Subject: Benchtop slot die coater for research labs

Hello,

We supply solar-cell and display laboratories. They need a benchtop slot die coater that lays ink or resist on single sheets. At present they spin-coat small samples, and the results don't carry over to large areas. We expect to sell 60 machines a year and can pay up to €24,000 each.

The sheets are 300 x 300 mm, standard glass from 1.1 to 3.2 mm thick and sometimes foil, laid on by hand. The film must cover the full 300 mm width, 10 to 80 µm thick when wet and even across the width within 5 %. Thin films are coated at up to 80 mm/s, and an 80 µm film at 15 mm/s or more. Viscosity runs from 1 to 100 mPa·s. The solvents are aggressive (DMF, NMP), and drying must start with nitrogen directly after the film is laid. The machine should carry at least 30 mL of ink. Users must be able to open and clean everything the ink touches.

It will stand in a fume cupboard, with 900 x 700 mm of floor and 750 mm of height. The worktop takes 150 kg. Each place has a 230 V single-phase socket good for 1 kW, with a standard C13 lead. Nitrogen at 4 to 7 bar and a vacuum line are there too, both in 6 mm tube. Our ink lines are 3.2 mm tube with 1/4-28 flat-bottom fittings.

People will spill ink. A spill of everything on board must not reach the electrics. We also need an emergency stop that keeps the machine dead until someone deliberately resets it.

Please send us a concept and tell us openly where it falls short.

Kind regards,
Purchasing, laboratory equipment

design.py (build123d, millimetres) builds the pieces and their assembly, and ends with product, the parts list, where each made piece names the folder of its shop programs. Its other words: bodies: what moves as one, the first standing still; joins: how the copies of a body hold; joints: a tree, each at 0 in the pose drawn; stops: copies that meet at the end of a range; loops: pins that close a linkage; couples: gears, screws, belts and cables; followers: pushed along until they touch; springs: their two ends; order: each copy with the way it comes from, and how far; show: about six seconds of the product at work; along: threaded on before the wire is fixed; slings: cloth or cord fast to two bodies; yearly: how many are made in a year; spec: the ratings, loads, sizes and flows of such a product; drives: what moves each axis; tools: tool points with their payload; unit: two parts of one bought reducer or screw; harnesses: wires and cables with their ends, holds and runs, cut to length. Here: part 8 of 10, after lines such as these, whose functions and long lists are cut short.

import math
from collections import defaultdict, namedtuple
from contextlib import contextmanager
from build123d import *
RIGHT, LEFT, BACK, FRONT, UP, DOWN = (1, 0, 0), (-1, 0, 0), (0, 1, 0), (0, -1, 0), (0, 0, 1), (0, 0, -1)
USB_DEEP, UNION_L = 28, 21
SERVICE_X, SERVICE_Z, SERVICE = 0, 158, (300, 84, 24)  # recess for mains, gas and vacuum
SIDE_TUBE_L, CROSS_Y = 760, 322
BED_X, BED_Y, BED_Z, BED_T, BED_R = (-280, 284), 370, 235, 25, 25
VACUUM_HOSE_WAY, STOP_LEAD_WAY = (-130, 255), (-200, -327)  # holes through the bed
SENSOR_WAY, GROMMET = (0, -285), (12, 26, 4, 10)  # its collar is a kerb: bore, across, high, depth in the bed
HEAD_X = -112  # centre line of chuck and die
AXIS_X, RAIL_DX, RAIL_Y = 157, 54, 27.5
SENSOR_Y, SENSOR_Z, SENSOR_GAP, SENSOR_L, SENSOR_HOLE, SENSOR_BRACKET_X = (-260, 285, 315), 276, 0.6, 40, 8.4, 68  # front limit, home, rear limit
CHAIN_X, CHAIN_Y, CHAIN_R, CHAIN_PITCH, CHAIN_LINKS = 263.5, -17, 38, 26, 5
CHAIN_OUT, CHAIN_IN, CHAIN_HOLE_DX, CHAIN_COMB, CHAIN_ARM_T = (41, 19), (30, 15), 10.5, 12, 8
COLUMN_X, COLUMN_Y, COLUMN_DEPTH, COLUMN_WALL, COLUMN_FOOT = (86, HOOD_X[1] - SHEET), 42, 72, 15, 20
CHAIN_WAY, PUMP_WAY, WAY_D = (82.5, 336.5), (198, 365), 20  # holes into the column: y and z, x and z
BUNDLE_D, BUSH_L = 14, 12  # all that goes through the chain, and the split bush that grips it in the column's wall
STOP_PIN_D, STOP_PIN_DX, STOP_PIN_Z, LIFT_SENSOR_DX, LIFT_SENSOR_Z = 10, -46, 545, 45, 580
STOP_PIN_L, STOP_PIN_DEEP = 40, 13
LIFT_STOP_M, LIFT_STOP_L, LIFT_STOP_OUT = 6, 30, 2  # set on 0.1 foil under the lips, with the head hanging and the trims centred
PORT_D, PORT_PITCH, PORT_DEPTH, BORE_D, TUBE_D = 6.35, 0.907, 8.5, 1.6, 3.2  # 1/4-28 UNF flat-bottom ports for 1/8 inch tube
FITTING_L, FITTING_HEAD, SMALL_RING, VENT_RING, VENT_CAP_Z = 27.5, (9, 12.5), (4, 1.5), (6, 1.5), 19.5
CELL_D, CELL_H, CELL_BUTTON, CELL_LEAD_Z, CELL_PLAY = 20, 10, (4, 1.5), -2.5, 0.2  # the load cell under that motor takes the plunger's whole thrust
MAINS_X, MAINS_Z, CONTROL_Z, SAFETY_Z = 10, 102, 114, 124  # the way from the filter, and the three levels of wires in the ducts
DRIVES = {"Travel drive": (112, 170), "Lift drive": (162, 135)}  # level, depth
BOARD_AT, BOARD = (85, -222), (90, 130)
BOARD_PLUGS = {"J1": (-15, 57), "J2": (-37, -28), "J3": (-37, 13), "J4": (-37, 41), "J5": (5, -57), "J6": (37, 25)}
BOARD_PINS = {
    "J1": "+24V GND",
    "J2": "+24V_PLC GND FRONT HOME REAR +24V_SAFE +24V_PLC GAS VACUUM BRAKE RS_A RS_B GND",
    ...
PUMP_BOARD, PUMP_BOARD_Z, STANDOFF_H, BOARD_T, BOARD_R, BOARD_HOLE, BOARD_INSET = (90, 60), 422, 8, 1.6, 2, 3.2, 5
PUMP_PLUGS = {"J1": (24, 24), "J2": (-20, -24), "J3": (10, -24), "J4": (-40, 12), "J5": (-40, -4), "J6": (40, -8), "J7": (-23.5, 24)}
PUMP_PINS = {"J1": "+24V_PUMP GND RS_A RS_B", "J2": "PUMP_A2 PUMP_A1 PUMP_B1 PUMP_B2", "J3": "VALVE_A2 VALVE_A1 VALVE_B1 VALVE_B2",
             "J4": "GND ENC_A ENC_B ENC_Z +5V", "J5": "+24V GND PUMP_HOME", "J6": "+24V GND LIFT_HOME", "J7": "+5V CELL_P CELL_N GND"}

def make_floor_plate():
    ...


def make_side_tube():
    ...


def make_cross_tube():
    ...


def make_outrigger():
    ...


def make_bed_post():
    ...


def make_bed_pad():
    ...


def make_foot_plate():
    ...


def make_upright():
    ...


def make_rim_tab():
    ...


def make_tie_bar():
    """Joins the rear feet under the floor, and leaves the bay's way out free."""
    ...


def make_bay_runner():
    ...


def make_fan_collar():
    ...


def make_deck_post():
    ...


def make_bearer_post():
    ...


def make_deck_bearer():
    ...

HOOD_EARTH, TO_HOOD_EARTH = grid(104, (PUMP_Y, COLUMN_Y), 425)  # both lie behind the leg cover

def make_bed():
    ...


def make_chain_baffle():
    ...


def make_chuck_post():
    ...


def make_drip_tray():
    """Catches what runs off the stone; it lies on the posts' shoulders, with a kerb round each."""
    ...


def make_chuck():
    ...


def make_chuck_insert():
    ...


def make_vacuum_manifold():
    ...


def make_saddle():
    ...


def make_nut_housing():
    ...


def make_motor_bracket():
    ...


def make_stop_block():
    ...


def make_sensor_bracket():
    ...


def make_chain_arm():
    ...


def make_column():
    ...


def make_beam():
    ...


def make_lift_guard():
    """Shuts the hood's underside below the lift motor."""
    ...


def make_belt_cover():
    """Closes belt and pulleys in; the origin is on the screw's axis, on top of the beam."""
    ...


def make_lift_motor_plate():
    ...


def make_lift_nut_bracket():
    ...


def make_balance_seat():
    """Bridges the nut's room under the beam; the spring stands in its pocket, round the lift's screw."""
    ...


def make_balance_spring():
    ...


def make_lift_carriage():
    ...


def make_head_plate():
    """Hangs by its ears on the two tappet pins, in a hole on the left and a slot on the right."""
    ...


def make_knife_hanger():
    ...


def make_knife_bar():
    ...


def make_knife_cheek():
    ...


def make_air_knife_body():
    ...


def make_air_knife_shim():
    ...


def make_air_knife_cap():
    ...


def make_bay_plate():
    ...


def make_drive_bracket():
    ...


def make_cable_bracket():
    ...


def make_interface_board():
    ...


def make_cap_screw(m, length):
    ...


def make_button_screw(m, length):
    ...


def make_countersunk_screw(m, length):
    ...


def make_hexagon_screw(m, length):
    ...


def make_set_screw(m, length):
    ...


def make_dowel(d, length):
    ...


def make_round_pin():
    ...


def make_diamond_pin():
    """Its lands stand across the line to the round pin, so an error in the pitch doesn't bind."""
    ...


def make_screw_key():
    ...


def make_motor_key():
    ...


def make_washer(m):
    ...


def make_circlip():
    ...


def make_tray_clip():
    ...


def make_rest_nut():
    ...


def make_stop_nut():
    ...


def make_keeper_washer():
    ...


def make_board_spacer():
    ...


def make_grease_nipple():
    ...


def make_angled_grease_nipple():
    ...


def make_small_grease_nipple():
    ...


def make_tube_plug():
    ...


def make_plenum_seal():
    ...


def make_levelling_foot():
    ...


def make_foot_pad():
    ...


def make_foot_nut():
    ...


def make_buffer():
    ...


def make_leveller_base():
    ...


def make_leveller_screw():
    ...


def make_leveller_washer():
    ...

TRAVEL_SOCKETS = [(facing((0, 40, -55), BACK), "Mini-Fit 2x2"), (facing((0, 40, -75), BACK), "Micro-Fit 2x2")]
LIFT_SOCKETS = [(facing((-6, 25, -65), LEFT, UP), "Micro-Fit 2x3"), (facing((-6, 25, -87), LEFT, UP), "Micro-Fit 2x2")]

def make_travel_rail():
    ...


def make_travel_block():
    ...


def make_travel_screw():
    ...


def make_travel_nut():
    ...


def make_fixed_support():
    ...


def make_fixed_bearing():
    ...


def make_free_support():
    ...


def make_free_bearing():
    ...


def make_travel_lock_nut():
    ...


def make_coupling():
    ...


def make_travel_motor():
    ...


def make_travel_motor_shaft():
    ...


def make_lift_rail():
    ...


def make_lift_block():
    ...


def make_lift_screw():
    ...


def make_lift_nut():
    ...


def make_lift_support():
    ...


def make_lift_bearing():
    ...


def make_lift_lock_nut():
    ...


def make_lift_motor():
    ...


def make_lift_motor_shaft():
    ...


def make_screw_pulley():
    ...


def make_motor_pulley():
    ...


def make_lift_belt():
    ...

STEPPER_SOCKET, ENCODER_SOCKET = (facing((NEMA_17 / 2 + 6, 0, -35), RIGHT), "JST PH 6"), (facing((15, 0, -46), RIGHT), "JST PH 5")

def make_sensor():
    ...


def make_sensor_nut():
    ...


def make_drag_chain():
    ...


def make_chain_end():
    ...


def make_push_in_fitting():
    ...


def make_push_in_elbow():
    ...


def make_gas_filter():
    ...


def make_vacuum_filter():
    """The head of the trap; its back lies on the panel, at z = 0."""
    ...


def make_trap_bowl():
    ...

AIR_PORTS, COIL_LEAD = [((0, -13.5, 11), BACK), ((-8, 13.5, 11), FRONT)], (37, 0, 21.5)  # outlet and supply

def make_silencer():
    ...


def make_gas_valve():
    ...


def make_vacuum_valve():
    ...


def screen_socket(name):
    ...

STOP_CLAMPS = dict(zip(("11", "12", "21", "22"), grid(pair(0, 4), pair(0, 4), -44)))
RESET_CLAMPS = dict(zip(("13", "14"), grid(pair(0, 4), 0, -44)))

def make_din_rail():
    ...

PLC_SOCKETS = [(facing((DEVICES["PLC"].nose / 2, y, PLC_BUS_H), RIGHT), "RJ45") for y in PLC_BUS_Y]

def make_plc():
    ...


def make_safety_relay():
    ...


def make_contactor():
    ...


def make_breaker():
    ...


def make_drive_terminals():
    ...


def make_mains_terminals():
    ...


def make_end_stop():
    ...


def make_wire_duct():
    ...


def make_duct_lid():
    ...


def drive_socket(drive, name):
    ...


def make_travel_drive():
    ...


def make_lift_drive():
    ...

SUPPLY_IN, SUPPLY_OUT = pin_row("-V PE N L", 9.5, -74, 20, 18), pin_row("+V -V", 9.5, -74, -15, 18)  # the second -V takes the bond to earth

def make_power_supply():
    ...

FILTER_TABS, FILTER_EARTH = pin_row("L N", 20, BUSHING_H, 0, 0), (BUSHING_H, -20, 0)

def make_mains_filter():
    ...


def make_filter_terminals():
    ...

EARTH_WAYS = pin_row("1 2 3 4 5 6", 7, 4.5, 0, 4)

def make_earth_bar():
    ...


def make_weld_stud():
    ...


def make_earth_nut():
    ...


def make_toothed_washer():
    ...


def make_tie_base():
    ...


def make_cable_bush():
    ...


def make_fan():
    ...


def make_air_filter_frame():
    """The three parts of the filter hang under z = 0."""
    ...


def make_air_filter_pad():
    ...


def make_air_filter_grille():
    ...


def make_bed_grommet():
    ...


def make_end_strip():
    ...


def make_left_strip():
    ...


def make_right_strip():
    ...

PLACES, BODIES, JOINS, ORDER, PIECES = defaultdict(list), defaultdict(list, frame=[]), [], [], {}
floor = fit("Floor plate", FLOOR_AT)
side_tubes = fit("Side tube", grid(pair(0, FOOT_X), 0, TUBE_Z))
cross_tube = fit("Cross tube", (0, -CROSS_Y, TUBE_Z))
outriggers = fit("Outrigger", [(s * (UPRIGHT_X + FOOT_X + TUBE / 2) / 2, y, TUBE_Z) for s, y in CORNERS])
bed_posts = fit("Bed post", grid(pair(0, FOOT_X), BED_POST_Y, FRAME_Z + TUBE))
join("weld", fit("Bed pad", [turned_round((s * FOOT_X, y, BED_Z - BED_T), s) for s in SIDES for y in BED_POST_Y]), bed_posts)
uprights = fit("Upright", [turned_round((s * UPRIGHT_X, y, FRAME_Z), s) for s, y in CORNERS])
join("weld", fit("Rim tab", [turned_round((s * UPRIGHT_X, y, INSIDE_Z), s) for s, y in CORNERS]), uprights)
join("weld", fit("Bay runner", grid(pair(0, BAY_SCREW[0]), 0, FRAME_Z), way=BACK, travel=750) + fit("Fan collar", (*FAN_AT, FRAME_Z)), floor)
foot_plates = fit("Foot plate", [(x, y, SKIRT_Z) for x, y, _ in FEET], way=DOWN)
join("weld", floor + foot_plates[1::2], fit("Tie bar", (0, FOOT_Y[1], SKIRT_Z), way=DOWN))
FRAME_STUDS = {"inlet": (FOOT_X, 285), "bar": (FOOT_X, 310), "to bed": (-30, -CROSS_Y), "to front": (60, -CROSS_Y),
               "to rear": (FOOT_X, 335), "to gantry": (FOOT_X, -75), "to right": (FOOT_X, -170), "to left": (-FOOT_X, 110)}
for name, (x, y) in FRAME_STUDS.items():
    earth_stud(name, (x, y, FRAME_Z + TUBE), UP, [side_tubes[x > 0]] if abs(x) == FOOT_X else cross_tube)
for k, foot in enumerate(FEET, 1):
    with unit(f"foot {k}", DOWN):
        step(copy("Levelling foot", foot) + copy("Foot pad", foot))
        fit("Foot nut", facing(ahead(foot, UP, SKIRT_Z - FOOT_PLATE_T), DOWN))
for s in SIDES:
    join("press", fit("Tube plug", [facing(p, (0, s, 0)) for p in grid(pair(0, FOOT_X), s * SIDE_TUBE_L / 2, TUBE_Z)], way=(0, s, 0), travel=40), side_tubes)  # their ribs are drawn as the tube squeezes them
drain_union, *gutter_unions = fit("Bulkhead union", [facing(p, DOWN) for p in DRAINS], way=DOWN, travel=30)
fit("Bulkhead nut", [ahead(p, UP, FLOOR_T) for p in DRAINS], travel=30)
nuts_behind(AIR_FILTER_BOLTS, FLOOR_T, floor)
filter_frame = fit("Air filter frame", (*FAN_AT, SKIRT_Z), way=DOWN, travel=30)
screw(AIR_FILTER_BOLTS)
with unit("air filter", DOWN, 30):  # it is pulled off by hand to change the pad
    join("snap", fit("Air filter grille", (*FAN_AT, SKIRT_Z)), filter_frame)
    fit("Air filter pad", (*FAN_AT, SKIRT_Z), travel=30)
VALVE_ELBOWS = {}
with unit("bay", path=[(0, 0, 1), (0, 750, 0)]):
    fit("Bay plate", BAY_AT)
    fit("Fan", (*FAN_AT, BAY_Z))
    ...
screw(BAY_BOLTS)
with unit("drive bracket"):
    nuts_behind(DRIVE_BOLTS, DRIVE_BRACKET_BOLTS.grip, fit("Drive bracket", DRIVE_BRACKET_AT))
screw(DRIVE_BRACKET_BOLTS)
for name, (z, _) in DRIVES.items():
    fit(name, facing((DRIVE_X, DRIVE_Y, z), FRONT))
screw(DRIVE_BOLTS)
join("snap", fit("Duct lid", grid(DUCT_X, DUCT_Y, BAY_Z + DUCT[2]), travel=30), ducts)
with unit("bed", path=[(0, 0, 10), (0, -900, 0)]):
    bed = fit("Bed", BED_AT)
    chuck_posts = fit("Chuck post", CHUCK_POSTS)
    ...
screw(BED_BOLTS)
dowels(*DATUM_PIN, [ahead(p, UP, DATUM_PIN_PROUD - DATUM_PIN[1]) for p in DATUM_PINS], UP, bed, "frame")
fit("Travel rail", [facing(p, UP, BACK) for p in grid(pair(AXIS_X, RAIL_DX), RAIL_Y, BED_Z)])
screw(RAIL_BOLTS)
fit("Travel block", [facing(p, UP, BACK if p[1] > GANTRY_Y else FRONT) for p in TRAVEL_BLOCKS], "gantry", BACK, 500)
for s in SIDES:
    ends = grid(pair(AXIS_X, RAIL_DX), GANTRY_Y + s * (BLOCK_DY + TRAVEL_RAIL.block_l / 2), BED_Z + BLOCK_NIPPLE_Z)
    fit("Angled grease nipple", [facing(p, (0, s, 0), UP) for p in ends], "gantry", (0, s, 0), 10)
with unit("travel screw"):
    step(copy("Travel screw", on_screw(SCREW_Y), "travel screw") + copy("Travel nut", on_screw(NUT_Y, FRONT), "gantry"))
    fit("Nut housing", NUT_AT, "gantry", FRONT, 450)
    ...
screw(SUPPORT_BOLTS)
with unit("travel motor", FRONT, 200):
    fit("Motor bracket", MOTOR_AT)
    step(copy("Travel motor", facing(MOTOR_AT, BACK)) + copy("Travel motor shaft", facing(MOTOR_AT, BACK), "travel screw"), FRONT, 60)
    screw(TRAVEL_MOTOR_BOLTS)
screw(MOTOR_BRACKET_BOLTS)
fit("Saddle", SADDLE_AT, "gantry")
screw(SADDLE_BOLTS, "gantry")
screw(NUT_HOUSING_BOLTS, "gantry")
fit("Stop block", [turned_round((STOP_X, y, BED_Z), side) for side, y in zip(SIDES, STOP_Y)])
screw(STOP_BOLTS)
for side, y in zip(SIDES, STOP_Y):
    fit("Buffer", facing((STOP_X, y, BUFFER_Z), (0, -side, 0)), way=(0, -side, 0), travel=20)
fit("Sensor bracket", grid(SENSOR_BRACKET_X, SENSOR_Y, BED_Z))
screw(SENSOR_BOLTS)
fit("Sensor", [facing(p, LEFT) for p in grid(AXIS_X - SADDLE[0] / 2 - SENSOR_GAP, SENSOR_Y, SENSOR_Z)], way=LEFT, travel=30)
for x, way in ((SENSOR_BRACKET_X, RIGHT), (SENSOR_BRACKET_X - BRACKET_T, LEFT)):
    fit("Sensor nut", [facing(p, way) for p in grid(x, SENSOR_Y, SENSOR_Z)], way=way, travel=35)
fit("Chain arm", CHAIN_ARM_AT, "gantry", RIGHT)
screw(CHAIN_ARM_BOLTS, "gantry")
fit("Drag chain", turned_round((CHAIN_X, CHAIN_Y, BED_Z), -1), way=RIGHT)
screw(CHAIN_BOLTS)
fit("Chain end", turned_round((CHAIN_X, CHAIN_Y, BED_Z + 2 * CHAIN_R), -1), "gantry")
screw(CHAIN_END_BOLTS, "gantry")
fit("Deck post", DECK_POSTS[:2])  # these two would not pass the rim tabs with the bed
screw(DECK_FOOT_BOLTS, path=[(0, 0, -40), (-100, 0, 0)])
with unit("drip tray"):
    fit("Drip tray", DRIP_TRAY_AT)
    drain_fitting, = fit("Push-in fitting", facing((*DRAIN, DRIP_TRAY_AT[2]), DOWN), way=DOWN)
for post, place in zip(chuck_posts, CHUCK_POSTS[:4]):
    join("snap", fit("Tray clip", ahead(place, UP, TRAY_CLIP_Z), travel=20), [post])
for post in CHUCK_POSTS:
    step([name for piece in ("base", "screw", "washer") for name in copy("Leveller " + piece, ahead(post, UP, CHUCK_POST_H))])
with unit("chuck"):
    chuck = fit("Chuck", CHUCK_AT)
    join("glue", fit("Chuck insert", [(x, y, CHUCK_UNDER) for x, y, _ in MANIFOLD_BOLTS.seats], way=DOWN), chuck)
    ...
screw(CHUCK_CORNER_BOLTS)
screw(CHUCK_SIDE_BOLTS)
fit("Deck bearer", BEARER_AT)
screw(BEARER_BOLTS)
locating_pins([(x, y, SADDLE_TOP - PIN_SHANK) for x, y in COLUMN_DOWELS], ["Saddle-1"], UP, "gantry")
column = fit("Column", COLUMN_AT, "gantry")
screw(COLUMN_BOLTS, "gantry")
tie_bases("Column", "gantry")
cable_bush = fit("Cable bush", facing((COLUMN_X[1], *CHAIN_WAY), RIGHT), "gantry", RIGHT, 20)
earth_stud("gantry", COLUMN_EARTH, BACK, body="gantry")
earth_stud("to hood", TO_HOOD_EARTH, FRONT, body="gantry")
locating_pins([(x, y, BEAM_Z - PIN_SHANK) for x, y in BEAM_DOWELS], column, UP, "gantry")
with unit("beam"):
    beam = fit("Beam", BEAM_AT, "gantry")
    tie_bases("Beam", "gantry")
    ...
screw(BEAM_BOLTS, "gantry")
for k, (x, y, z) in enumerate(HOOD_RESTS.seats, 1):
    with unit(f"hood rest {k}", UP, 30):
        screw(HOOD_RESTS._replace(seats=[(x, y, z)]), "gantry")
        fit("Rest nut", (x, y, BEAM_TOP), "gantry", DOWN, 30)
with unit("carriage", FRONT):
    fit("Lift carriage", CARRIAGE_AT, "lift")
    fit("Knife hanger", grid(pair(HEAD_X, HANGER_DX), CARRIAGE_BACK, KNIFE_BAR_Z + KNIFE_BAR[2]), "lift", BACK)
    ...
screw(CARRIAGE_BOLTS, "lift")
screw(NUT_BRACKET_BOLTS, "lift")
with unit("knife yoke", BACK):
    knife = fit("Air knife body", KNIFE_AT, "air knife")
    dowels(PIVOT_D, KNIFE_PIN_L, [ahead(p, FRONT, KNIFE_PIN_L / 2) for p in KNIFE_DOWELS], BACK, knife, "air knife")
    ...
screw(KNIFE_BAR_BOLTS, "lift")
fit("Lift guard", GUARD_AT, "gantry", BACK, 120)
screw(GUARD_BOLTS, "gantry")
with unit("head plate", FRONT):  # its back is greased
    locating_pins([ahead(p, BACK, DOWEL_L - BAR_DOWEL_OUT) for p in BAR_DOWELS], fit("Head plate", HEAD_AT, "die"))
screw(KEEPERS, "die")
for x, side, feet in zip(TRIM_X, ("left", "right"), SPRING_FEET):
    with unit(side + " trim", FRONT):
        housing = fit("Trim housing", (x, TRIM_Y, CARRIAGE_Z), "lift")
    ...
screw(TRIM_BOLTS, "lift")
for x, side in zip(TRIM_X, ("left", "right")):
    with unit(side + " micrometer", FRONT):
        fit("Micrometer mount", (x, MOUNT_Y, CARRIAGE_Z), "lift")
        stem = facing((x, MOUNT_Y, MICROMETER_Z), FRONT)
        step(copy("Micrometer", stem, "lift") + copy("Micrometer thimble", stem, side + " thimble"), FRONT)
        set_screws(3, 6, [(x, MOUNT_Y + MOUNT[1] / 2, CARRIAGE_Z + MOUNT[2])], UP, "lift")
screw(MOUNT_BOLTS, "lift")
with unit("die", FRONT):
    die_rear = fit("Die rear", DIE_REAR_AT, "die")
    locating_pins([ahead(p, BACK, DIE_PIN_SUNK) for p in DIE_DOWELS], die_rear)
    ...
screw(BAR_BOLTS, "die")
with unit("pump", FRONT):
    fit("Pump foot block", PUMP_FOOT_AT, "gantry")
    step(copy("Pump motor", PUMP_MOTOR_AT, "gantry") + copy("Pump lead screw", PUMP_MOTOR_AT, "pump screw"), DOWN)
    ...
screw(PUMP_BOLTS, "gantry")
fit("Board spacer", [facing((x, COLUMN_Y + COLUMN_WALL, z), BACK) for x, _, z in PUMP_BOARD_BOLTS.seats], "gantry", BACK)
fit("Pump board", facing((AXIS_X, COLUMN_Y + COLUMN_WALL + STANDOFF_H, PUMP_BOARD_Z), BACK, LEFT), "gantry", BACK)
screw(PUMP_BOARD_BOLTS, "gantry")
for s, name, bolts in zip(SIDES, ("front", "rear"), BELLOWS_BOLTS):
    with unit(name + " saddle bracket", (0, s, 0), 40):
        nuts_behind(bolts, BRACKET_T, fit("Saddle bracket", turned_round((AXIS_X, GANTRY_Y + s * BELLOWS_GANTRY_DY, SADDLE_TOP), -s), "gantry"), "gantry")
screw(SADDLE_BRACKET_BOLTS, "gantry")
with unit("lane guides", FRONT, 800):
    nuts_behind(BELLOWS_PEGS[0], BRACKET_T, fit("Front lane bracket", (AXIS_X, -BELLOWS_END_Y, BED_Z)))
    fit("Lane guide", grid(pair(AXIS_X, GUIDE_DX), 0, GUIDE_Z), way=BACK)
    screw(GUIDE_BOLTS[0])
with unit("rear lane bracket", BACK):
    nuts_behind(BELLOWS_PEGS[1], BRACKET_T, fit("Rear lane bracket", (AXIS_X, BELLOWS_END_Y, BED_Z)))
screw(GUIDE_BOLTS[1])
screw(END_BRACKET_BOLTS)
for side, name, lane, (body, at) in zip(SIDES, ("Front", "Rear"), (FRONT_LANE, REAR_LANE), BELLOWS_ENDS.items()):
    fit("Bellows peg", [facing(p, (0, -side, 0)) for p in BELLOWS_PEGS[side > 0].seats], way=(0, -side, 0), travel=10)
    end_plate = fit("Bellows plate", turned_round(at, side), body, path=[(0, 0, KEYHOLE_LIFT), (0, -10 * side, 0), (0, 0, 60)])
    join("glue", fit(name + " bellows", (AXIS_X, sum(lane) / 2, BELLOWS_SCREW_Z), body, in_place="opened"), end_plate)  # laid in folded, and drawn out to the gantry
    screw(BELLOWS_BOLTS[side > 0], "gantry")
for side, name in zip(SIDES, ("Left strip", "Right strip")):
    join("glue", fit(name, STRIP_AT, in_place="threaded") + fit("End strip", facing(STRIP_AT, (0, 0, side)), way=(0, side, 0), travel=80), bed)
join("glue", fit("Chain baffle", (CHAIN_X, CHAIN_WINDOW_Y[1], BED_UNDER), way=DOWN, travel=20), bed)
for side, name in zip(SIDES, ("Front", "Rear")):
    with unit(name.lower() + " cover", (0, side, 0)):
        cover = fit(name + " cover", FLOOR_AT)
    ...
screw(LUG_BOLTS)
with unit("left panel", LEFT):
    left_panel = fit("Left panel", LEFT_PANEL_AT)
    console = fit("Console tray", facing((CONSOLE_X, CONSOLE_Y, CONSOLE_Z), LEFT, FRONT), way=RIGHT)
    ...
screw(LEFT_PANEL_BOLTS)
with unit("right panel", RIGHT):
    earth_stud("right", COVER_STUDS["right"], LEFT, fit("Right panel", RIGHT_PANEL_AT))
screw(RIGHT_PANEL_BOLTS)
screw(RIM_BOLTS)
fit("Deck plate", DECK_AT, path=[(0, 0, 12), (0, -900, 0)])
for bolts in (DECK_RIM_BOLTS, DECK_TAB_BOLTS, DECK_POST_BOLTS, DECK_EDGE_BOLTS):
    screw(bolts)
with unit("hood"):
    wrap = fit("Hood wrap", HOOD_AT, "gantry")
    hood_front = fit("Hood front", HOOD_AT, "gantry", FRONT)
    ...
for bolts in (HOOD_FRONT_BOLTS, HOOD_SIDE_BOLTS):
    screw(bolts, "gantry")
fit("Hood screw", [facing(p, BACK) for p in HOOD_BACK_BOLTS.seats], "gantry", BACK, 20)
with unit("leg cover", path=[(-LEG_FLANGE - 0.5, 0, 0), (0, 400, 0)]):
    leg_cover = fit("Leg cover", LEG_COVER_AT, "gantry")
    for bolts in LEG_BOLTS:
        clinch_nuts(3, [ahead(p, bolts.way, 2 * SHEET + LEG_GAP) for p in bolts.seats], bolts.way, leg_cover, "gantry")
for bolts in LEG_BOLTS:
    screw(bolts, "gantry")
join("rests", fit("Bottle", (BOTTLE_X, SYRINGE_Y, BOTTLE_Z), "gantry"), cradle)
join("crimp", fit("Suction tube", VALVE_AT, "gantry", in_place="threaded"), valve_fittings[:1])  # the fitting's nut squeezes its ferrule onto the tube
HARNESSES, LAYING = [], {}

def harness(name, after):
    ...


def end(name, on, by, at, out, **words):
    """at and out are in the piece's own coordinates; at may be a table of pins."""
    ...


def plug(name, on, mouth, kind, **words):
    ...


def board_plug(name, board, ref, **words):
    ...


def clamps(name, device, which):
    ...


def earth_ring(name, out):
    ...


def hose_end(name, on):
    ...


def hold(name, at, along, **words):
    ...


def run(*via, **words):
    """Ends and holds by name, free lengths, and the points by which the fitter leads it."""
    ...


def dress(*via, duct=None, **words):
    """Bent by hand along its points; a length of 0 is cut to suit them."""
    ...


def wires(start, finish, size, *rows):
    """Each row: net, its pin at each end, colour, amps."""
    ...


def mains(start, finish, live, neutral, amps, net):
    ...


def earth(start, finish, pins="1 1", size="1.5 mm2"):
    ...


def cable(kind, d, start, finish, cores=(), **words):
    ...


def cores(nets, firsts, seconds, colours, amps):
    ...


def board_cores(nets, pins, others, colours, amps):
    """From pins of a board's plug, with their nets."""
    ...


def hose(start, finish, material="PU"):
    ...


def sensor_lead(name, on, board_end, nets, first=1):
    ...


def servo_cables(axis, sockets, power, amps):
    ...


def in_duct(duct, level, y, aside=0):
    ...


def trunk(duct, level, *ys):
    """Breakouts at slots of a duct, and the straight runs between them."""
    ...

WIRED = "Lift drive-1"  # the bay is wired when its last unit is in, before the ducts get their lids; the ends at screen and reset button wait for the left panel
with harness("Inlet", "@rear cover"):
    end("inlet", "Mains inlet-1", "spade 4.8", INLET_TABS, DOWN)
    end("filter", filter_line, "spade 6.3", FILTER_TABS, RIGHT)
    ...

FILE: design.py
with harness("Mains", WIRED):
    end("filter", filter_load, "spade 6.3", {"L": FILTER_TABS["N"], "N": FILTER_TABS["L"], "PE": FILTER_EARTH}, RIGHT)
    end("bar", "Earth bar-1", "ferrule", EARTH_WAYS, RIGHT)
    end("supply", "Power supply-1", "ferrule", SUPPLY_IN, LEFT)
    earth_ring("bar", LEFT)
    for name, device, which in (("breaker", "Breaker", "line"), ("terminals", "Mains terminals", "right"), ("drive terminals", "Drive terminals", "all"), ("contactor", "Contactor", "load")):
        clamps(name, device, which)
    for name in DRIVES:
        plug(name.lower(), name + "-1", *drive_socket(name, "mains"), keyed="its length reaches one drive only")
    hold("fork", in_duct(1, MAINS_Z - 6, 180), BACK)
    trunk(1, MAINS_Z, 90, 50, 30, 10, -10, -30)
    dress("filter", 0, (MAINS_X, 272, MAINS_Z), (MAINS_X, 250, 96), "filter tie")
    dress("bar stud", 0, (MAINS_X, FRAME_STUDS["bar"][1], 118), (MAINS_X, 275, 118), (MAINS_X, 248, 104), "filter tie")
    dress("filter tie", 0, "fork")
    dress("bar", 0, "fork")
    dress("fork", 0, "middle 90", duct=1)
    for name, y in (("breaker", 90), ("terminals", 50), ("drive terminals", 10), ("contactor", -30)):
        dress(name, 0, f"middle {y}")
    dress("lift drive", 0, (53, 35, 153), (26, 30, 145), in_duct(1, MAINS_Z, 30, 30), "middle 30")
    dress("travel drive", 0, (53, -10, MAINS_Z), "middle -10")
    dress("supply", 0, in_duct(1, MAINS_Z, -70), "middle -30")
    mains("filter", "breaker", "L 1", "N 3", 3.5, "_FILTERED")
    mains("terminals", "supply", "L2 L", "N1 N", 0.8, "")
    mains("contactor", "drive terminals", "2 L1", "4 N1", 2.7, "_DRIVES")
    mains("drive terminals", "travel drive", "L2 1", "N2 2", 2.1, "_DRIVES")
    mains("drive terminals", "lift drive", "L3 1", "N3 2", 0.6, "_DRIVES")
    for way, (name, pin) in enumerate((("supply", "PE"), ("travel drive", 3), ("lift drive", 3), ("filter", "PE"), ("bar stud", 1)), 1):
        earth("bar", name, f"{way} {pin}")
    wires("supply", "bar", "1 mm2", ("GND>PE", "-V", 6, "green-yellow", 0))

with harness("Breaker", WIRED):
    for name, device, which in (("breaker", "Breaker", "load"), ("terminals", "Mains terminals", "left"), ("contactor", "Contactor", "line")):
        clamps(name, device, which)
    trunk(0, MAINS_Z, 50)
    dress("breaker", 0, in_duct(0, MAINS_Z, 90), "left 50")
    dress("terminals", 0, "left 50")
    dress("contactor", 0, in_duct(0, MAINS_Z, -30), "left 50")
    mains("breaker", "terminals", "2 L1", "4 N1", 3.5, "")
    mains("terminals", "contactor", "L2 1", "N2 3", 2.7, "")

# Each cover's lead lets it stand off far enough to undo the ring. Deck plate, leg cover and lift guard are earthed by their screws, on bare seats.
for name, after, ways, via in (
    ("bed", "@bed", (LEFT, RIGHT), (120, (-70, -CROSS_Y, 160))),
    ("front", "@front cover", (RIGHT, DOWN), (145, (110, -330, 122), (130, -360, 105), (140, -385, 118))),
    ("rear", "@rear cover", (RIGHT, RIGHT), (300, (255, 325, 125), (262, 280, 150), (265, 330, 175), (255, 380, 162))),
    ("left", "@left panel", (LEFT, DOWN), (145, (-250, 110, 115), (-265, 140, 100), (-285, 170, 115))),
    ("right", "@right panel", (RIGHT, DOWN), (145, (250, -170, 115), (265, -140, 100), (285, -110, 115))),
    ("hood", "@hood", (DOWN, DOWN), (130, (HOOD_EARTH[0], 9, 365))),
):
    with harness(f"Earth, {name}", after):
        earth_ring("to " + name, ways[0])
        earth_ring(name, ways[1])
        run(f"to {name} stud", *via, name + " stud")
        earth(f"to {name} stud", name + " stud")

# ---- 24 V and signals
with harness("Control", WIRED):
    board_plug("J1", "Interface", "J1")
    for ref in ("J2", "J3", "J4"):
        board_plug(ref, "Interface", ref, exit=LEFT, keyed="coding pins")
    for name, device, which in (("inputs", "PLC", "in"), ("outputs", "PLC", "out"), ("serial", "PLC", "serial"), ("relay", "Safety relay", "out"), ("coil", "Contactor", "coil")):
        clamps(name, device, which)
    end("supply", "Power supply-1", "ferrule", SUPPLY_OUT, LEFT)
    end("fan", "Fan-1", "lead", (40, -28, 21), RIGHT)
    for name in ("gas", "vacuum"):
        end(name, name.title() + " valve-1", "lead", COIL_LEAD, UP)
    trunk(1, CONTROL_Z, -250, -230, -210, -170, -150, -130, -110, -90, -30, 130)
    hold("valves", (-15, 225, 125), FRONT)
    for name, y in (("serial", -230), ("outputs", -130), ("supply", -110), ("relay", -90), ("coil", -30)):
        dress(name, 0, f"middle {y}")
    dress("J2", 0, in_duct(1, CONTROL_Z, -250, 18), "middle -250")
    for ref, y in (("J3", -210), ("J4", -170)):
        dress(ref, 0, in_duct(1, CONTROL_Z, y, 18), in_duct(1, CONTROL_Z, y, 8), f"middle {y}")
    dress("J1", 0, (BOARD_AT[0] + BOARD_PLUGS["J1"][0], BOARD_AT[1] + BOARD_PLUGS["J1"][1], 138), in_duct(1, 138, -150, 40), in_duct(1, CONTROL_Z, -150, 25), "middle -150")
    dress("middle -250", 0, in_duct(1, CONTROL_Z, -280), "link tie")
    dress("link tie", 0, in_duct(0, CONTROL_Z, -280), in_duct(0, CONTROL_Z, -230), "inputs")
    dress("fan", 0, in_duct(1, CONTROL_Z, 160), "middle 130")
    dress("valves", 0, "middle 130")
    dress("gas", 0, (-15, 266, 125), "valves")
    dress("vacuum", 0, (-91, 266, 125), (-25, 262, 125), "valves")
    wires("J1", "supply", "1 mm2", *board_cores(BOARD_PINS["J1"], (1, 2), "+V -V", "red black", 3))
    wires("J2", "inputs", "0.5 mm2", *board_cores(BOARD_PINS["J2"], (1, 2), "L+ M", "red black", 0.7))
    wires("J2", "inputs", "0.25 mm2", *board_cores(BOARD_PINS["J2"], (3, 4, 5, 6), "I0 I1 I2 I3", "white grey violet orange", 0.01))
    wires("J2", "outputs", "0.25 mm2", *board_cores(BOARD_PINS["J2"], (7, 8, 9, 10, 13), "2L+ Q0 Q1 Q2 2M", "red white grey violet black", 0.02))
    cable("2x0.14 twisted pair cable", 3.2, "J2", "serial", board_cores(BOARD_PINS["J2"], (11, 12), "A B", "green yellow", 0.05))
    wires("J3", "relay", "0.5 mm2", *board_cores(BOARD_PINS["J3"], (1, 2), "A1 A2", "red black", 0.1), *board_cores(BOARD_PINS["J3"], (3, 4), "13 14", "red orange", 1.9))
    wires("J3", "coil", "0.5 mm2", *board_cores(BOARD_PINS["J3"], (6, 7), "A1 A2", "orange black", 0.13))
    for k, name in enumerate(("gas", "vacuum", "fan")):
        wires("J4", name, "0.25 mm2", *board_cores(BOARD_PINS["J4"], (2 * k + 1, 2 * k + 2), "1 2", "red black", 0.17))

with harness("Reset", WIRED):  # the button lies in series with the contactor's mirror contact
    clamps("relay", "Safety relay", "reset")
    clamps("contactor", "Contactor", "mirror")
    end("switch", "Reset switch-1", "ferrule", RESET_CLAMPS, DOWN)
    hold("fork", in_duct(0, CONTROL_Z, -50), LEFT)
    dress("relay", 0, in_duct(0, MAINS_Z, -90, 4), "fork")
    dress("contactor", 0, in_duct(0, CONTROL_Z, -30, 4), "fork")
    run("fork", 157, (-205, -45, 132), (-190, -55, 162), (-180, -85, 150), "switch", cover="spiral")
    wires("relay", "switch", "0.5 mm2", ("S33", "S33", "13", "grey", 0.05))
    wires("switch", "contactor", "0.5 mm2", ("RESET", "14", "21", "violet", 0.05))
    wires("contactor", "relay", "0.5 mm2", ("S34", "22", "S34", "white", 0.05))

STOP_NETS, STOP_COLOURS, STOP_PLUG = "S11 S12 S21 S22", "brown white green yellow", (*STOP_LEAD_WAY, 170)
with harness("Stop loop", WIRED):
    clamps("relay", "Safety relay", "stop")
    LAYING["ends"]["plug"] = {"by": "Micro-Fit 2x2", "at": STOP_PLUG, "out": DOWN, "row": RIGHT, "mates": "Stop button.plug"}
    dress("relay", 0, in_duct(0, SAFETY_Z, -90), in_duct(0, SAFETY_Z, -270), (*STOP_LEAD_WAY, SAFETY_Z), "plug")
    wires("relay", "plug", "0.5 mm2", *cores(STOP_NETS, STOP_NETS.split(), "1234", STOP_COLOURS, 0.05))

with harness("Stop button", "@left panel"):
    LAYING["ends"]["plug"] = {"by": "Micro-Fit 2x2", "at": STOP_PLUG, "out": UP, "row": RIGHT, "mates": "Stop loop.plug"}
    end("switch", "Stop switch-1", "ferrule", STOP_CLAMPS, DOWN)
    hold("collar", (*STOP_LEAD_WAY, BED_Z + 10), UP)
    dress("plug", 0, "collar", 0, *[(STOP_LEAD_WAY[0], STOP_LEAD_WAY[1] + y, z) for y, z in ((0, 272), (27, 272), (49, BED_Z + 7))], "stop tie", cover="spiral")  # over the collar
    run("stop tie", 170, (-195, -215, 270), (-190, -255, 305), "switch", cover="spiral")
    wires("plug", "switch", "0.5 mm2", *cores(STOP_NETS, "1234", STOP_CLAMPS, STOP_COLOURS, 0.05))

with harness("Torque off", WIRED):  # the travel drive gives the 24 V, and passes both channels on to the lift drive
    clamps("relay", "Safety relay", "torque")
    plug("drive", "Travel drive-1", *drive_socket("Travel drive", "STO"), keyed="labels")
    dress("relay", 0, in_duct(1, SAFETY_Z, -90), in_duct(1, SAFETY_Z, -50), (83, -50, SAFETY_Z), (83, -5, 103), "drive")
    wires("relay", "drive", "0.25 mm2", *cores("STO_FEED1 STO1 STO_FEED2 STO2", ("23", "24", "33", "34"), "1245", "red grey orange violet", 0.05))

with harness("Torque off link", WIRED):
    for name, drive in zip("ab", DRIVES):
        plug(name, drive + "-1", *drive_socket(drive, "STO link"), keyed="labels")
    run("a", 120, (153, 2, 146), "b", cover="twisted")
    wires("a", "b", "0.25 mm2", *cores("STO1 STO_0V STO2", "235", "235", "grey black violet", 0.03))

with harness("Screen supply", WIRED):
    clamps("plc", "PLC", "loop")
    plug("screen", "Touch screen-1", *screen_socket("24 V"))
    hold("slot", in_duct(0, CONTROL_Z, -130, -12), LEFT)
    dress("plc", 0, "slot")
    run("slot", 145, (-210, -125, 130), (-200, -135, 158), (-190, -160, 142), "screen", cover="twisted")
    wires("plc", "screen", "0.5 mm2", *cores("+24V_PLC GND", ("L+", "M"), "12", "red black", 0.2))

for name, first, second, via in (
    ("Travel bus", ("PLC-1", *PLC_SOCKETS[0]), ("Travel drive-1", *drive_socket("Travel drive", "bus in")), (220, (10, -128, 152), (44, -70, 142))),
    ("Lift bus", ("Travel drive-1", *drive_socket("Travel drive", "bus out")), ("Lift drive-1", *drive_socket("Lift drive", "bus in")), (135, (68, -10, 130), (55, -10, 162))),
    ("Screen bus", ("PLC-1", *PLC_SOCKETS[1]), ("Touch screen-1", *screen_socket("bus")), (335, (-10, -200, 160), (-15, -235, 185), (-90, -245, 185), (-150, -175, 175))),
):
    with harness(name, WIRED):
        plug("a", *first, keyed="labels")
        plug("b", *second, keyed="labels")
        run("a", *via, "b")
        cable("Cat6 patch cable", 4.5, "a", "b")

with harness("USB", "@front cover"):
    for name, socket, lengths in (("USB-C", "host", (120, 148)), ("USB-B", "device", (145, 142))):
        end(name, name + " socket-1", "lead", (0, 0, -USB_DEEP), DOWN)
        plug(socket, "Touch screen-1", *screen_socket(socket))
        run(name, lengths[0], "USB tie", lengths[1], socket)
        cable("USB cable", 4, name, socket, amps=0.5)

with harness("Travel sensors", "Chain arm-1"):
    board_plug("J5", "Interface", "J5", fitted_in_place=True)
    for k, name in enumerate(("front", "home", "rear")):
        sensor_lead(name, f"Sensor-{k + 1}", "J5", BOARD_PINS["J5"], 3 * k + 1)
    hold("grommet", (*SENSOR_WAY, BED_Z + 10), DOWN)
    dress("rear", 0, (0, SENSOR_Y[2], SENSOR_Z), "sensor tie 1")
    dress("home", 0, (5, SENSOR_Y[1], SENSOR_Z - 5), "sensor tie 1")
    dress("sensor tie 1", 0, "sensor tie 2", 0, "sensor tie 3", 0, (0, -236, BED_Z + 8), (0, -258, 272), (*SENSOR_WAY, 272), "grommet")
    dress("front", 0, (18, SENSOR_Y[0], SENSOR_Z), (*SENSOR_WAY, SENSOR_Z), "grommet")
    dress("grommet", 0, (*SENSOR_WAY, 160), (90, -279, 155), "J5", cover="ties")

with harness("Travel motor", "@travel motor"):
    servo_cables("Travel", TRAVEL_SOCKETS, ("4x0.5 screened motor cable 600 V", 6.2), 2.8)
    run("motor drive", 68, "drive stay")
    run("encoder drive", 62, "drive stay")
    run("drive stay", 130, "drive tie", 140, "motor stay", cover="ties")
    run("motor stay", 110, "motor")
    run("motor stay", 130, "encoder")

# ---- to the gantry: through the chain, the column's foot and the grooves in the back of column and beam
with harness("Gantry", "Pump board-1"):
    servo_cables("Lift", LIFT_SOCKETS, ("4x0.25 screened robot cable 600 V", 5.3), 0.9)
    board_plug("J6", "Interface", "J6", keyed="coding pins")
    board_plug("pump", "Pump", "J1")
    board_plug("sensor plug", "Pump", "J6")
    sensor_lead("sensor", "Sensor-4", "sensor plug", PUMP_PINS["J6"])
    hose_end("filter", gas_filter)
    hose_end("beam", beam_fittings[0])
    earth_ring("to gantry", LEFT)
    earth_ring("gantry", RIGHT)
    hold("bush", (COLUMN_X[1] - BUSH_L / 2, *CHAIN_WAY), LEFT, by=cable_bush[0])
    for name, on, z in (("fixed comb", "Drag chain-1", BED_Z), ("moving comb", "Chain end-1", BED_Z + 2 * CHAIN_R)):
        hold(name, (CHAIN_X, CHAIN_Y + CHAIN_PITCH + CHAIN_COMB / 2, z + CHAIN_OUT[1] / 2), FRONT, tie=on)
    run("motor drive", 100, "lift tie")
    run("encoder drive", 90, "lift tie")
    run("lift tie", 95, "chain tie")
    run("J6", 265, (118, -185, 150), (108, -90, 175), "chain tie", cover="ties")
    run("to gantry stud", 150, (165, -72, 135), (160, -60, 185), "chain tie")
    run("filter", 100, "gas tie 1", 143, (-27, -42, 202), "gas tie 2", 137, "chain tie")
    run("chain tie", 310, (255, -35, 188), (CHAIN_X, 60, 172), (CHAIN_X, 85, 208), (CHAIN_X, 60, 244), "fixed comb", cover="ties")
    run("fixed comb", round(2 * (CHAIN_LINKS + 1) * CHAIN_PITCH + CHAIN_COMB + math.pi * CHAIN_R), "moving comb", chain=True, **{"in": "Drag chain-1"})
    run("moving comb", 95, (CHAIN_X, 65, CHAIN_WAY[1] - 3), "bush", 36, "foot tie")
    run("foot tie", 70, (160, 70, 350), "gantry stud")
    run("foot tie", 115, (135, 90, 348), "wall tie", 89, "riser tie", cover="ties")
    run("wall tie", 95, (120, 108, 435), "pump")
    run("riser tie", 85, (135, 104, 425), "sensor plug")
    run("riser tie", 130, (140, 108, 538), "beam tie 1", 100, "beam tie 2", 120, "beam tie 3")
    run("beam tie 1", 66, (55, 100, 542), "beam")
    run("beam tie 2", 105, (-55, 105, 570), "sensor")
    run("beam tie 3", 120, "motor")
    run("beam tie 3", 125, "encoder")
    cable("4x0.25 twisted pair robot cable", 4.8, "J6", "pump", board_cores(BOARD_PINS["J6"], (1, 2), "1 2", "brown white", 1.3) + board_cores(BOARD_PINS["J6"], (3, 4), "3 4", "green yellow", 0.05))
    cable("2x0.25 robot cable", 4.2, "J6", "motor", board_cores(BOARD_PINS["J6"], (5, 6), "5 6", "brown white", 0.26))
    earth("to gantry stud", "gantry stud", size="1.5 mm2 flex")
    hose("filter", "beam")

with harness("Pump", "Pump board-1"):
    for ref in ("J2", "J3", "J4", "J5", "J7"):
        board_plug(ref, "Pump", ref, **({"keyed": "labels"} if ref in ("J2", "J3") else {}))
    plug("encoder", "Valve motor-1", *ENCODER_SOCKET)
    sensor_lead("sensor", "Sensor-5", "J5", PUMP_PINS["J5"])
    for name, ref in (("pump", "J2"), ("valve", "J3")):
        plug(name, name.title() + " motor-1", *STEPPER_SOCKET)
        wires(ref, name, "AWG24", *board_cores(PUMP_PINS[ref], (1, 2, 3, 4), "1 3 4 6", "black green red blue", 1.2))
    wires("J4", "encoder", "AWG26", *board_cores(PUMP_PINS["J4"], (1, 2, 3, 4, 5), "1 3 5 2 4", "black white grey violet red", 0.05))
    end("cell", "Load cell-1", "lead", (CELL_D / 2, 0, CELL_LEAD_Z), RIGHT)
    cable("4x0.08 screened cable", 2.5, "J7", "cell", board_cores(PUMP_PINS["J7"], (1, 2, 3, 4), "1 2 3 4", "red green white black", 0.02))
    hold("front", (PUMP_WAY[0], COLUMN_Y - 3, PUMP_WAY[1]), BACK)
    hold("back", (PUMP_WAY[0], COLUMN_Y + 30, PUMP_WAY[1]), BACK)
    run("valve", 95, (203, 22, 560), "valve tie")
    run("encoder", 100, (200, 32, 562), "valve tie")
    run("sensor", 105, (185, 5, 544), (203, 28, 535), "valve tie")
    run("valve tie", 90, "pump tie", 63, (202, 20, 378), "front", 34, "back")
    run("pump", 60, (202, 10, 350), "front")
    run("cell", 120, (205, 4, 331), (216, 2, 352), (203, 18, 365), "front")
    for ref, length in (("J2", 70), ("J3", 100), ("J4", 105), ("J5", 85), ("J7", 125)):
        run("back", length, (PUMP_WAY[0] - 3, 90, 375), (AXIS_X - PUMP_PLUGS[ref][0], 92, PUMP_BOARD_Z + PUMP_PLUGS[ref][1] - 4), ref)

# ---- gas and vacuum; the lines to the rear cover lie in loops, so that it stands 180 off while they are plugged
for name, after, first, second, via in (
    ("Gas supply", "@rear cover", gas_union, regulator_elbows[1], (135, (55, 305, SERVICE_Z), (12, 302, SERVICE_Z))),
    ("Gas to the valve", "@rear cover", regulator_elbows[0], VALVE_ELBOWS["Gas valve"][1], (285, (-52, 270, 165), (-20, 232, 172), (10, 262, 185), (-25, 296, 175))),
    ("Gas to the gauge", "@rear cover", regulator_elbows[2], gauge_fitting, (135, (-32, 285, 190), (-82, 283, 163))),
    ("Gas to the filter", "@bed", VALVE_ELBOWS["Gas valve"][0], gas_filter, (128, (-50, 215, 175))),
    ("Gas to the knife", "@knife yoke", beam_fittings[1], knife_elbow, (195, (35, 90, 415), (-20, 74, 398))),
    ("Vacuum supply", "@rear cover", vacuum_union, VALVE_ELBOWS["Vacuum valve"][1], (300, (-142, 290, 150), (-160, 240, 140), (-158, 215, 172), (-148, 255, 190))),
    ("Vacuum to the filter", "@rear cover", VALVE_ELBOWS["Vacuum valve"][0], vacuum_filter, (440, (*VACUUM_HOSE_WAY, BED_Z - BED_T / 2), (*VACUUM_HOSE_WAY, BED_Z + 10), (-170, 225, 280), (-228, 240, 298), (-200, 285, 315), (-150, 295, 317))),
    ("Vacuum to the chuck", "@rear cover", vacuum_filter, chuck_fitting, (460, (-70, 296, 315), (-15, 294, 310), (22, 255, 304), (-15, 216, 298), (-75, 214, 294), (HEAD_X, 165, 292))),
    ("Drain", "@drip tray", drain_fitting, drain_union, (162,)),
    ("Left gutter drain", "@bed", gutter_fittings[0], gutter_unions[0], (102,)),
    ("Right gutter drain", "@bed", gutter_fittings[1], gutter_unions[1], (103,)),
):
    with harness(name, after):
        hose_end("a", first)
        hose_end("b", second)
        run("a", *via, "b")
        hose("a", "b", "PTFE" if second in (chuck_fitting, drain_union, *gutter_unions) else "PU")

# ---- the coating liquid: the tube stands in an arc from the valve to the die, and follows the lift
DELIVERY_L, DELIVERY_ARC = 335, [(8, -40, 612), (-85, -37, 570)]
with harness("Delivery tube", "Bottle-1"):
    for name, fitting in (("valve", valve_fittings[1]), ("die", die_fitting)):
        end(name, fitting, "fitting", (0, 0, FITTING_L), UP)
    run("valve", DELIVERY_L, *DELIVERY_ARC, "die")
    cable(f"white PTFE hose {TUBE_D}x{BORE_D}", TUBE_D, "valve", "die")


def copies(name, piece):
    return [place * piece for place in PLACES[name]]


if __name__ == "__main__":
    assembly = Compound(children=[
        *copies("Floor plate", make_floor_plate()),  # Floor plate
        *copies("Side tube", make_side_tube()),  # Side tube
        *copies("Cross tube", make_cross_tube()),  # Cross tube
        *copies("Outrigger", make_outrigger()),  # Outrigger
        *copies("Bed post", make_bed_post()),  # Bed post
        *copies("Bed pad", make_bed_pad()),  # Bed pad
        *copies("Upright", make_upright()),  # Upright
        *copies("Rim tab", make_rim_tab()),  # Rim tab
        *copies("Bay runner", make_bay_runner()),  # Bay runner
        *copies("Fan collar", make_fan_collar()),  # Fan collar
        *copies("Tie bar", make_tie_bar()),  # Tie bar
        *copies("Foot plate", make_foot_plate()),  # Foot plate
        *copies("Weld stud", make_weld_stud()),  # Weld stud
        *copies("Earth nut", make_earth_nut()),  # Earth nut
        *copies("Toothed washer", make_toothed_washer()),  # Toothed washer
        *copies("Levelling foot", make_levelling_foot()),  # Levelling foot
        *copies("Foot pad", make_foot_pad()),  # Foot pad
        *copies("Foot nut", make_foot_nut()),  # Foot nut
        *copies("Tube plug", make_tube_plug()),  # Tube plug
        *copies("Fan", make_fan()),  # Fan
        *copies("Air filter frame", make_air_filter_frame()),  # Air filter frame
        *copies("Countersunk screw M4x8", make_countersunk_screw(4, 8)),  # Countersunk screw M4x8
        *copies("Air filter grille", make_air_filter_grille()),  # Air filter grille
        *copies("Air filter pad", make_air_filter_pad()),  # Air filter pad
        *copies("Cap screw M4x30", make_cap_screw(4, 30)),  # Cap screw M4x30
        *copies("Bay plate", make_bay_plate()),  # Bay plate
        *copies("Power supply", make_power_supply()),  # Power supply
        *copies("Button screw M3x6", make_button_screw(3, 6)),  # Button screw M3x6
        *copies("DIN rail", make_din_rail()),  # DIN rail
        *copies("Button screw M4x6", make_button_screw(4, 6)),  # Button screw M4x6
        *copies("PLC", make_plc()),  # PLC
        *copies("Safety relay", make_safety_relay()),  # Safety relay
        *copies("Contactor", make_contactor()),  # Contactor
        *copies("Drive terminals", make_drive_terminals()),  # Drive terminals
        *copies("Mains terminals", make_mains_terminals()),  # Mains terminals
        *copies("Breaker", make_breaker()),  # Breaker
        *copies("End stop", make_end_stop()),  # End stop
        *copies("Wire duct", make_wire_duct()),  # Wire duct
        *copies("Tie base", make_tie_base()),  # Tie base
        *copies("Button screw M4x8", make_button_screw(4, 8)),  # Button screw M4x8
        *copies("Mains filter", make_mains_filter()),  # Mains filter
        *copies("Filter terminals", make_filter_terminals()),  # Filter terminals
        *copies("Earth bar", make_earth_bar()),  # Earth bar
        *copies("Button screw M4x10", make_button_screw(4, 10)),  # Button screw M4x10
        *copies("Board spacer", make_board_spacer()),  # Board spacer
        *copies("Interface board", make_interface_board()),  # Interface board
        *copies("Cap screw M3x14", make_cap_screw(3, 14)),  # Cap screw M3x14
        *copies("Gas valve", make_gas_valve()),  # Gas valve
        *copies("Push-in elbow", make_push_in_elbow()),  # Push-in elbow
        *copies("Vacuum valve", make_vacuum_valve()),  # Vacuum valve
        *copies("Silencer", make_silencer()),  # Silencer
        *copies("Cap screw M3x25", make_cap_screw(3, 25)),  # Cap screw M3x25
        *copies("Button screw M4x12", make_button_screw(4, 12)),  # Button screw M4x12
        *copies("Button screw M5x12", make_button_screw(5, 12)),  # Button screw M5x12
        *copies("Drive bracket", make_drive_bracket()),  # Drive bracket
        *copies("Travel drive", make_travel_drive()),  # Travel drive
        *copies("Lift drive", make_lift_drive()),  # Lift drive
        *copies("Duct lid", make_duct_lid()),  # Duct lid
        *copies("Bed", make_bed()),  # Bed
        *copies("Bed grommet", make_bed_grommet()),  # Bed grommet
        *copies("End strip", make_end_strip()),  # End strip
        *copies("Left strip", make_left_strip()),  # Left strip
        *copies("Right strip", make_right_strip()),  # Right strip
        *copies("Chain baffle", make_chain_baffle()),  # Chain baffle
        *copies("Cable bracket", make_cable_bracket()),  # Cable bracket
        *copies("Vacuum filter", make_vacuum_filter()),  # Vacuum filter
        *copies("Trap bowl", make_trap_bowl()),  # Trap bowl
        *copies("Gas filter", make_gas_filter()),  # Gas filter
        *copies("Set screw M4x20", make_set_screw(4, 20)),  # Set screw M4x20
        *copies("Cap screw M8x30", make_cap_screw(8, 30)),  # Cap screw M8x30
        *copies("Dowel 6x16", make_dowel(6, 16)),  # Dowel 6x16
        *copies("Travel rail", make_travel_rail()),  # Travel rail
        *copies("Cap screw M5x20", make_cap_screw(5, 20)),  # Cap screw M5x20
        *copies("Travel block", make_travel_block()),  # Travel block
        *copies("Angled grease nipple", make_angled_grease_nipple()),  # Angled grease nipple
        *copies("Travel screw", make_travel_screw()),  # Travel screw
        *copies("Travel nut", make_travel_nut()),  # Travel nut
        *copies("Nut housing", make_nut_housing()),  # Nut housing
        *copies("Grease nipple", make_grease_nipple()),  # Grease nipple
        *copies("Fixed support", make_fixed_support()),  # Fixed support
        *copies("Fixed bearing", make_fixed_bearing()),  # Fixed bearing
        *copies("Travel lock nut", make_travel_lock_nut()),  # Travel lock nut
        *copies("Free support", make_free_support()),  # Free support
        *copies("Free bearing", make_free_bearing()),  # Free bearing
        *copies("Circlip", make_circlip()),  # Circlip
        *copies("Coupling", make_coupling()),  # Coupling
        *copies("Cap screw M6x45", make_cap_screw(6, 45)),  # Cap screw M6x45
        *copies("Motor bracket", make_motor_bracket()),  # Motor bracket
        *copies("Travel motor", make_travel_motor()),  # Travel motor
        *copies("Travel motor shaft", make_travel_motor_shaft()),  # Travel motor shaft
        *copies("Cap screw M5x16", make_cap_screw(5, 16)),  # Cap screw M5x16
        *copies("Cap screw M5x30", make_cap_screw(5, 30)),  # Cap screw M5x30
        *copies("Saddle", make_saddle()),  # Saddle
        *copies("Cap screw M5x35", make_cap_screw(5, 35)),  # Cap screw M5x35
        *copies("Stop block", make_stop_block()),  # Stop block
        *copies("Buffer", make_buffer()),  # Buffer
        *copies("Sensor bracket", make_sensor_bracket()),  # Sensor bracket
        *copies("Sensor", make_sensor()),  # Sensor
        *copies("Sensor nut", make_sensor_nut()),  # Sensor nut
        *copies("Chain arm", make_chain_arm()),  # Chain arm
        *copies("Cap screw M5x12", make_cap_screw(5, 12)),  # Cap screw M5x12
        *copies("Drag chain", make_drag_chain()),  # Drag chain
        *copies("Chain end", make_chain_end()),  # Chain end
        *copies("Chuck post", make_chuck_post()),  # Chuck post
        *copies("Drip tray", make_drip_tray()),  # Drip tray
        *copies("Tray clip", make_tray_clip()),  # Tray clip
        *copies("Leveller base", make_leveller_base()),  # Leveller base
        *copies("Leveller screw", make_leveller_screw()),  # Leveller screw
        *copies("Leveller washer", make_leveller_washer()),  # Leveller washer
        *copies("Deck post", make_deck_post()),  # Deck post
        *copies("Bearer post", make_bearer_post()),  # Bearer post
        *copies("Chuck", make_chuck()),  # Chuck
        *copies("Chuck insert", make_chuck_insert()),  # Chuck insert
        *copies("Vacuum manifold", make_vacuum_manifold()),  # Vacuum manifold
        *copies("Plenum seal", make_plenum_seal()),  # Plenum seal
        *copies("Push-in fitting", make_push_in_fitting()),  # Push-in fitting
        *copies("Cap screw M5x80", make_cap_screw(5, 80)),  # Cap screw M5x80
        *copies("Cap screw M5x65", make_cap_screw(5, 65)),  # Cap screw M5x65
        *copies("Deck bearer", make_deck_bearer()),  # Deck bearer
        *copies("Cap screw M3x30", make_cap_screw(3, 30)),  # Cap screw M3x30
        *copies("Round pin", make_round_pin()),  # Round pin
        *copies("Diamond pin", make_diamond_pin()),  # Diamond pin
        *copies("Column", make_column()),  # Column
        *copies("Cap screw M8x35", make_cap_screw(8, 35)),  # Cap screw M8x35
        *copies("Cable bush", make_cable_bush()),  # Cable bush
        *copies("Beam", make_beam()),  # Beam
        *copies("Stop pin", make_dowel(STOP_PIN_D, STOP_PIN_L)),  # Stop pin
        *copies("Dowel 4x10", make_dowel(4, 10)),  # Dowel 4x10
        *copies("Lift rail", make_lift_rail()),  # Lift rail
        *copies("Cap screw M3x12", make_cap_screw(3, 12)),  # Cap screw M3x12
        *copies("Lift block", make_lift_block()),  # Lift block
        *copies("Small grease nipple", make_small_grease_nipple()),  # Small grease nipple
        *copies("Lift support", make_lift_support()),  # Lift support
        *copies("Lift bearing", make_lift_bearing()),  # Lift bearing
        *copies("Cap screw M3x16", make_cap_screw(3, 16)),  # Cap screw M3x16
        *copies("Lift screw", make_lift_screw()),  # Lift screw
        *copies("Lift nut", make_lift_nut()),  # Lift nut
        *copies("Lift nut bracket", make_lift_nut_bracket()),  # Lift nut bracket
        *copies("Cap screw M4x12", make_cap_screw(4, 12)),  # Cap screw M4x12
        *copies("Lift lock nut", make_lift_lock_nut()),  # Lift lock nut
        *copies("Balance seat", make_balance_seat()),  # Balance seat
        *copies("Balance spring", make_balance_spring()),  # Balance spring
        *copies("Lift motor plate", make_lift_motor_plate()),  # Lift motor plate
        *copies("Lift motor", make_lift_motor()),  # Lift motor
        *copies("Lift motor shaft", make_lift_motor_shaft()),  # Lift motor shaft
        *copies("Screw key", make_screw_key()),  # Screw key
        *copies("Motor key", make_motor_key()),  # Motor key
        *copies("Screw pulley", make_screw_pulley()),  # Screw pulley
        *copies("Set screw M3x4", make_set_screw(3, 4)),  # Set screw M3x4
        *copies("Motor pulley", make_motor_pulley()),  # Motor pulley
        *copies("Lift belt", make_lift_belt()),  # Lift belt
        *copies("Belt cover", make_belt_cover()),  # Belt cover
        *copies("Cap screw M8x100", make_cap_screw(8, 100)),  # Cap screw M8x100
        *copies("Hexagon screw M4x40", make_hexagon_screw(4, 40)),  # Hexagon screw M4x40
        *copies("Rest nut", make_rest_nut()),  # Rest nut
        *copies("Lift carriage", make_lift_carriage()),  # Lift carriage
        *copies("Stop screw", make_set_screw(LIFT_STOP_M, LIFT_STOP_L)),  # Stop screw
        *copies("Stop nut", make_stop_nut()),  # Stop nut
        *copies("Knife hanger", make_knife_hanger()),  # Knife hanger
        *copies("Cap screw M4x16", make_cap_screw(4, 16)),  # Cap screw M4x16
        *copies("Air knife body", make_air_knife_body()),  # Air knife body
        *copies("Air knife shim", make_air_knife_shim()),  # Air knife shim
        *copies("Air knife cap", make_air_knife_cap()),  # Air knife cap
        *copies("Dowel 4x16", make_dowel(4, 16)),  # Dowel 4x16
        *copies("Knife cheek", make_knife_cheek()),  # Knife cheek
        *copies("Washer M4", make_washer(4)),  # Washer M4
        *copies("Hexagon screw M4x16", make_hexagon_screw(4, 16)),  # Hexagon screw M4x16
        *copies("Knife bar", make_knife_bar()),  # Knife bar
        *copies("Lift guard", make_lift_guard()),  # Lift guard
        *copies("Head plate", make_head_plate()),  # Head plate
        *copies("Keeper washer", make_keeper_washer()),  # Keeper washer
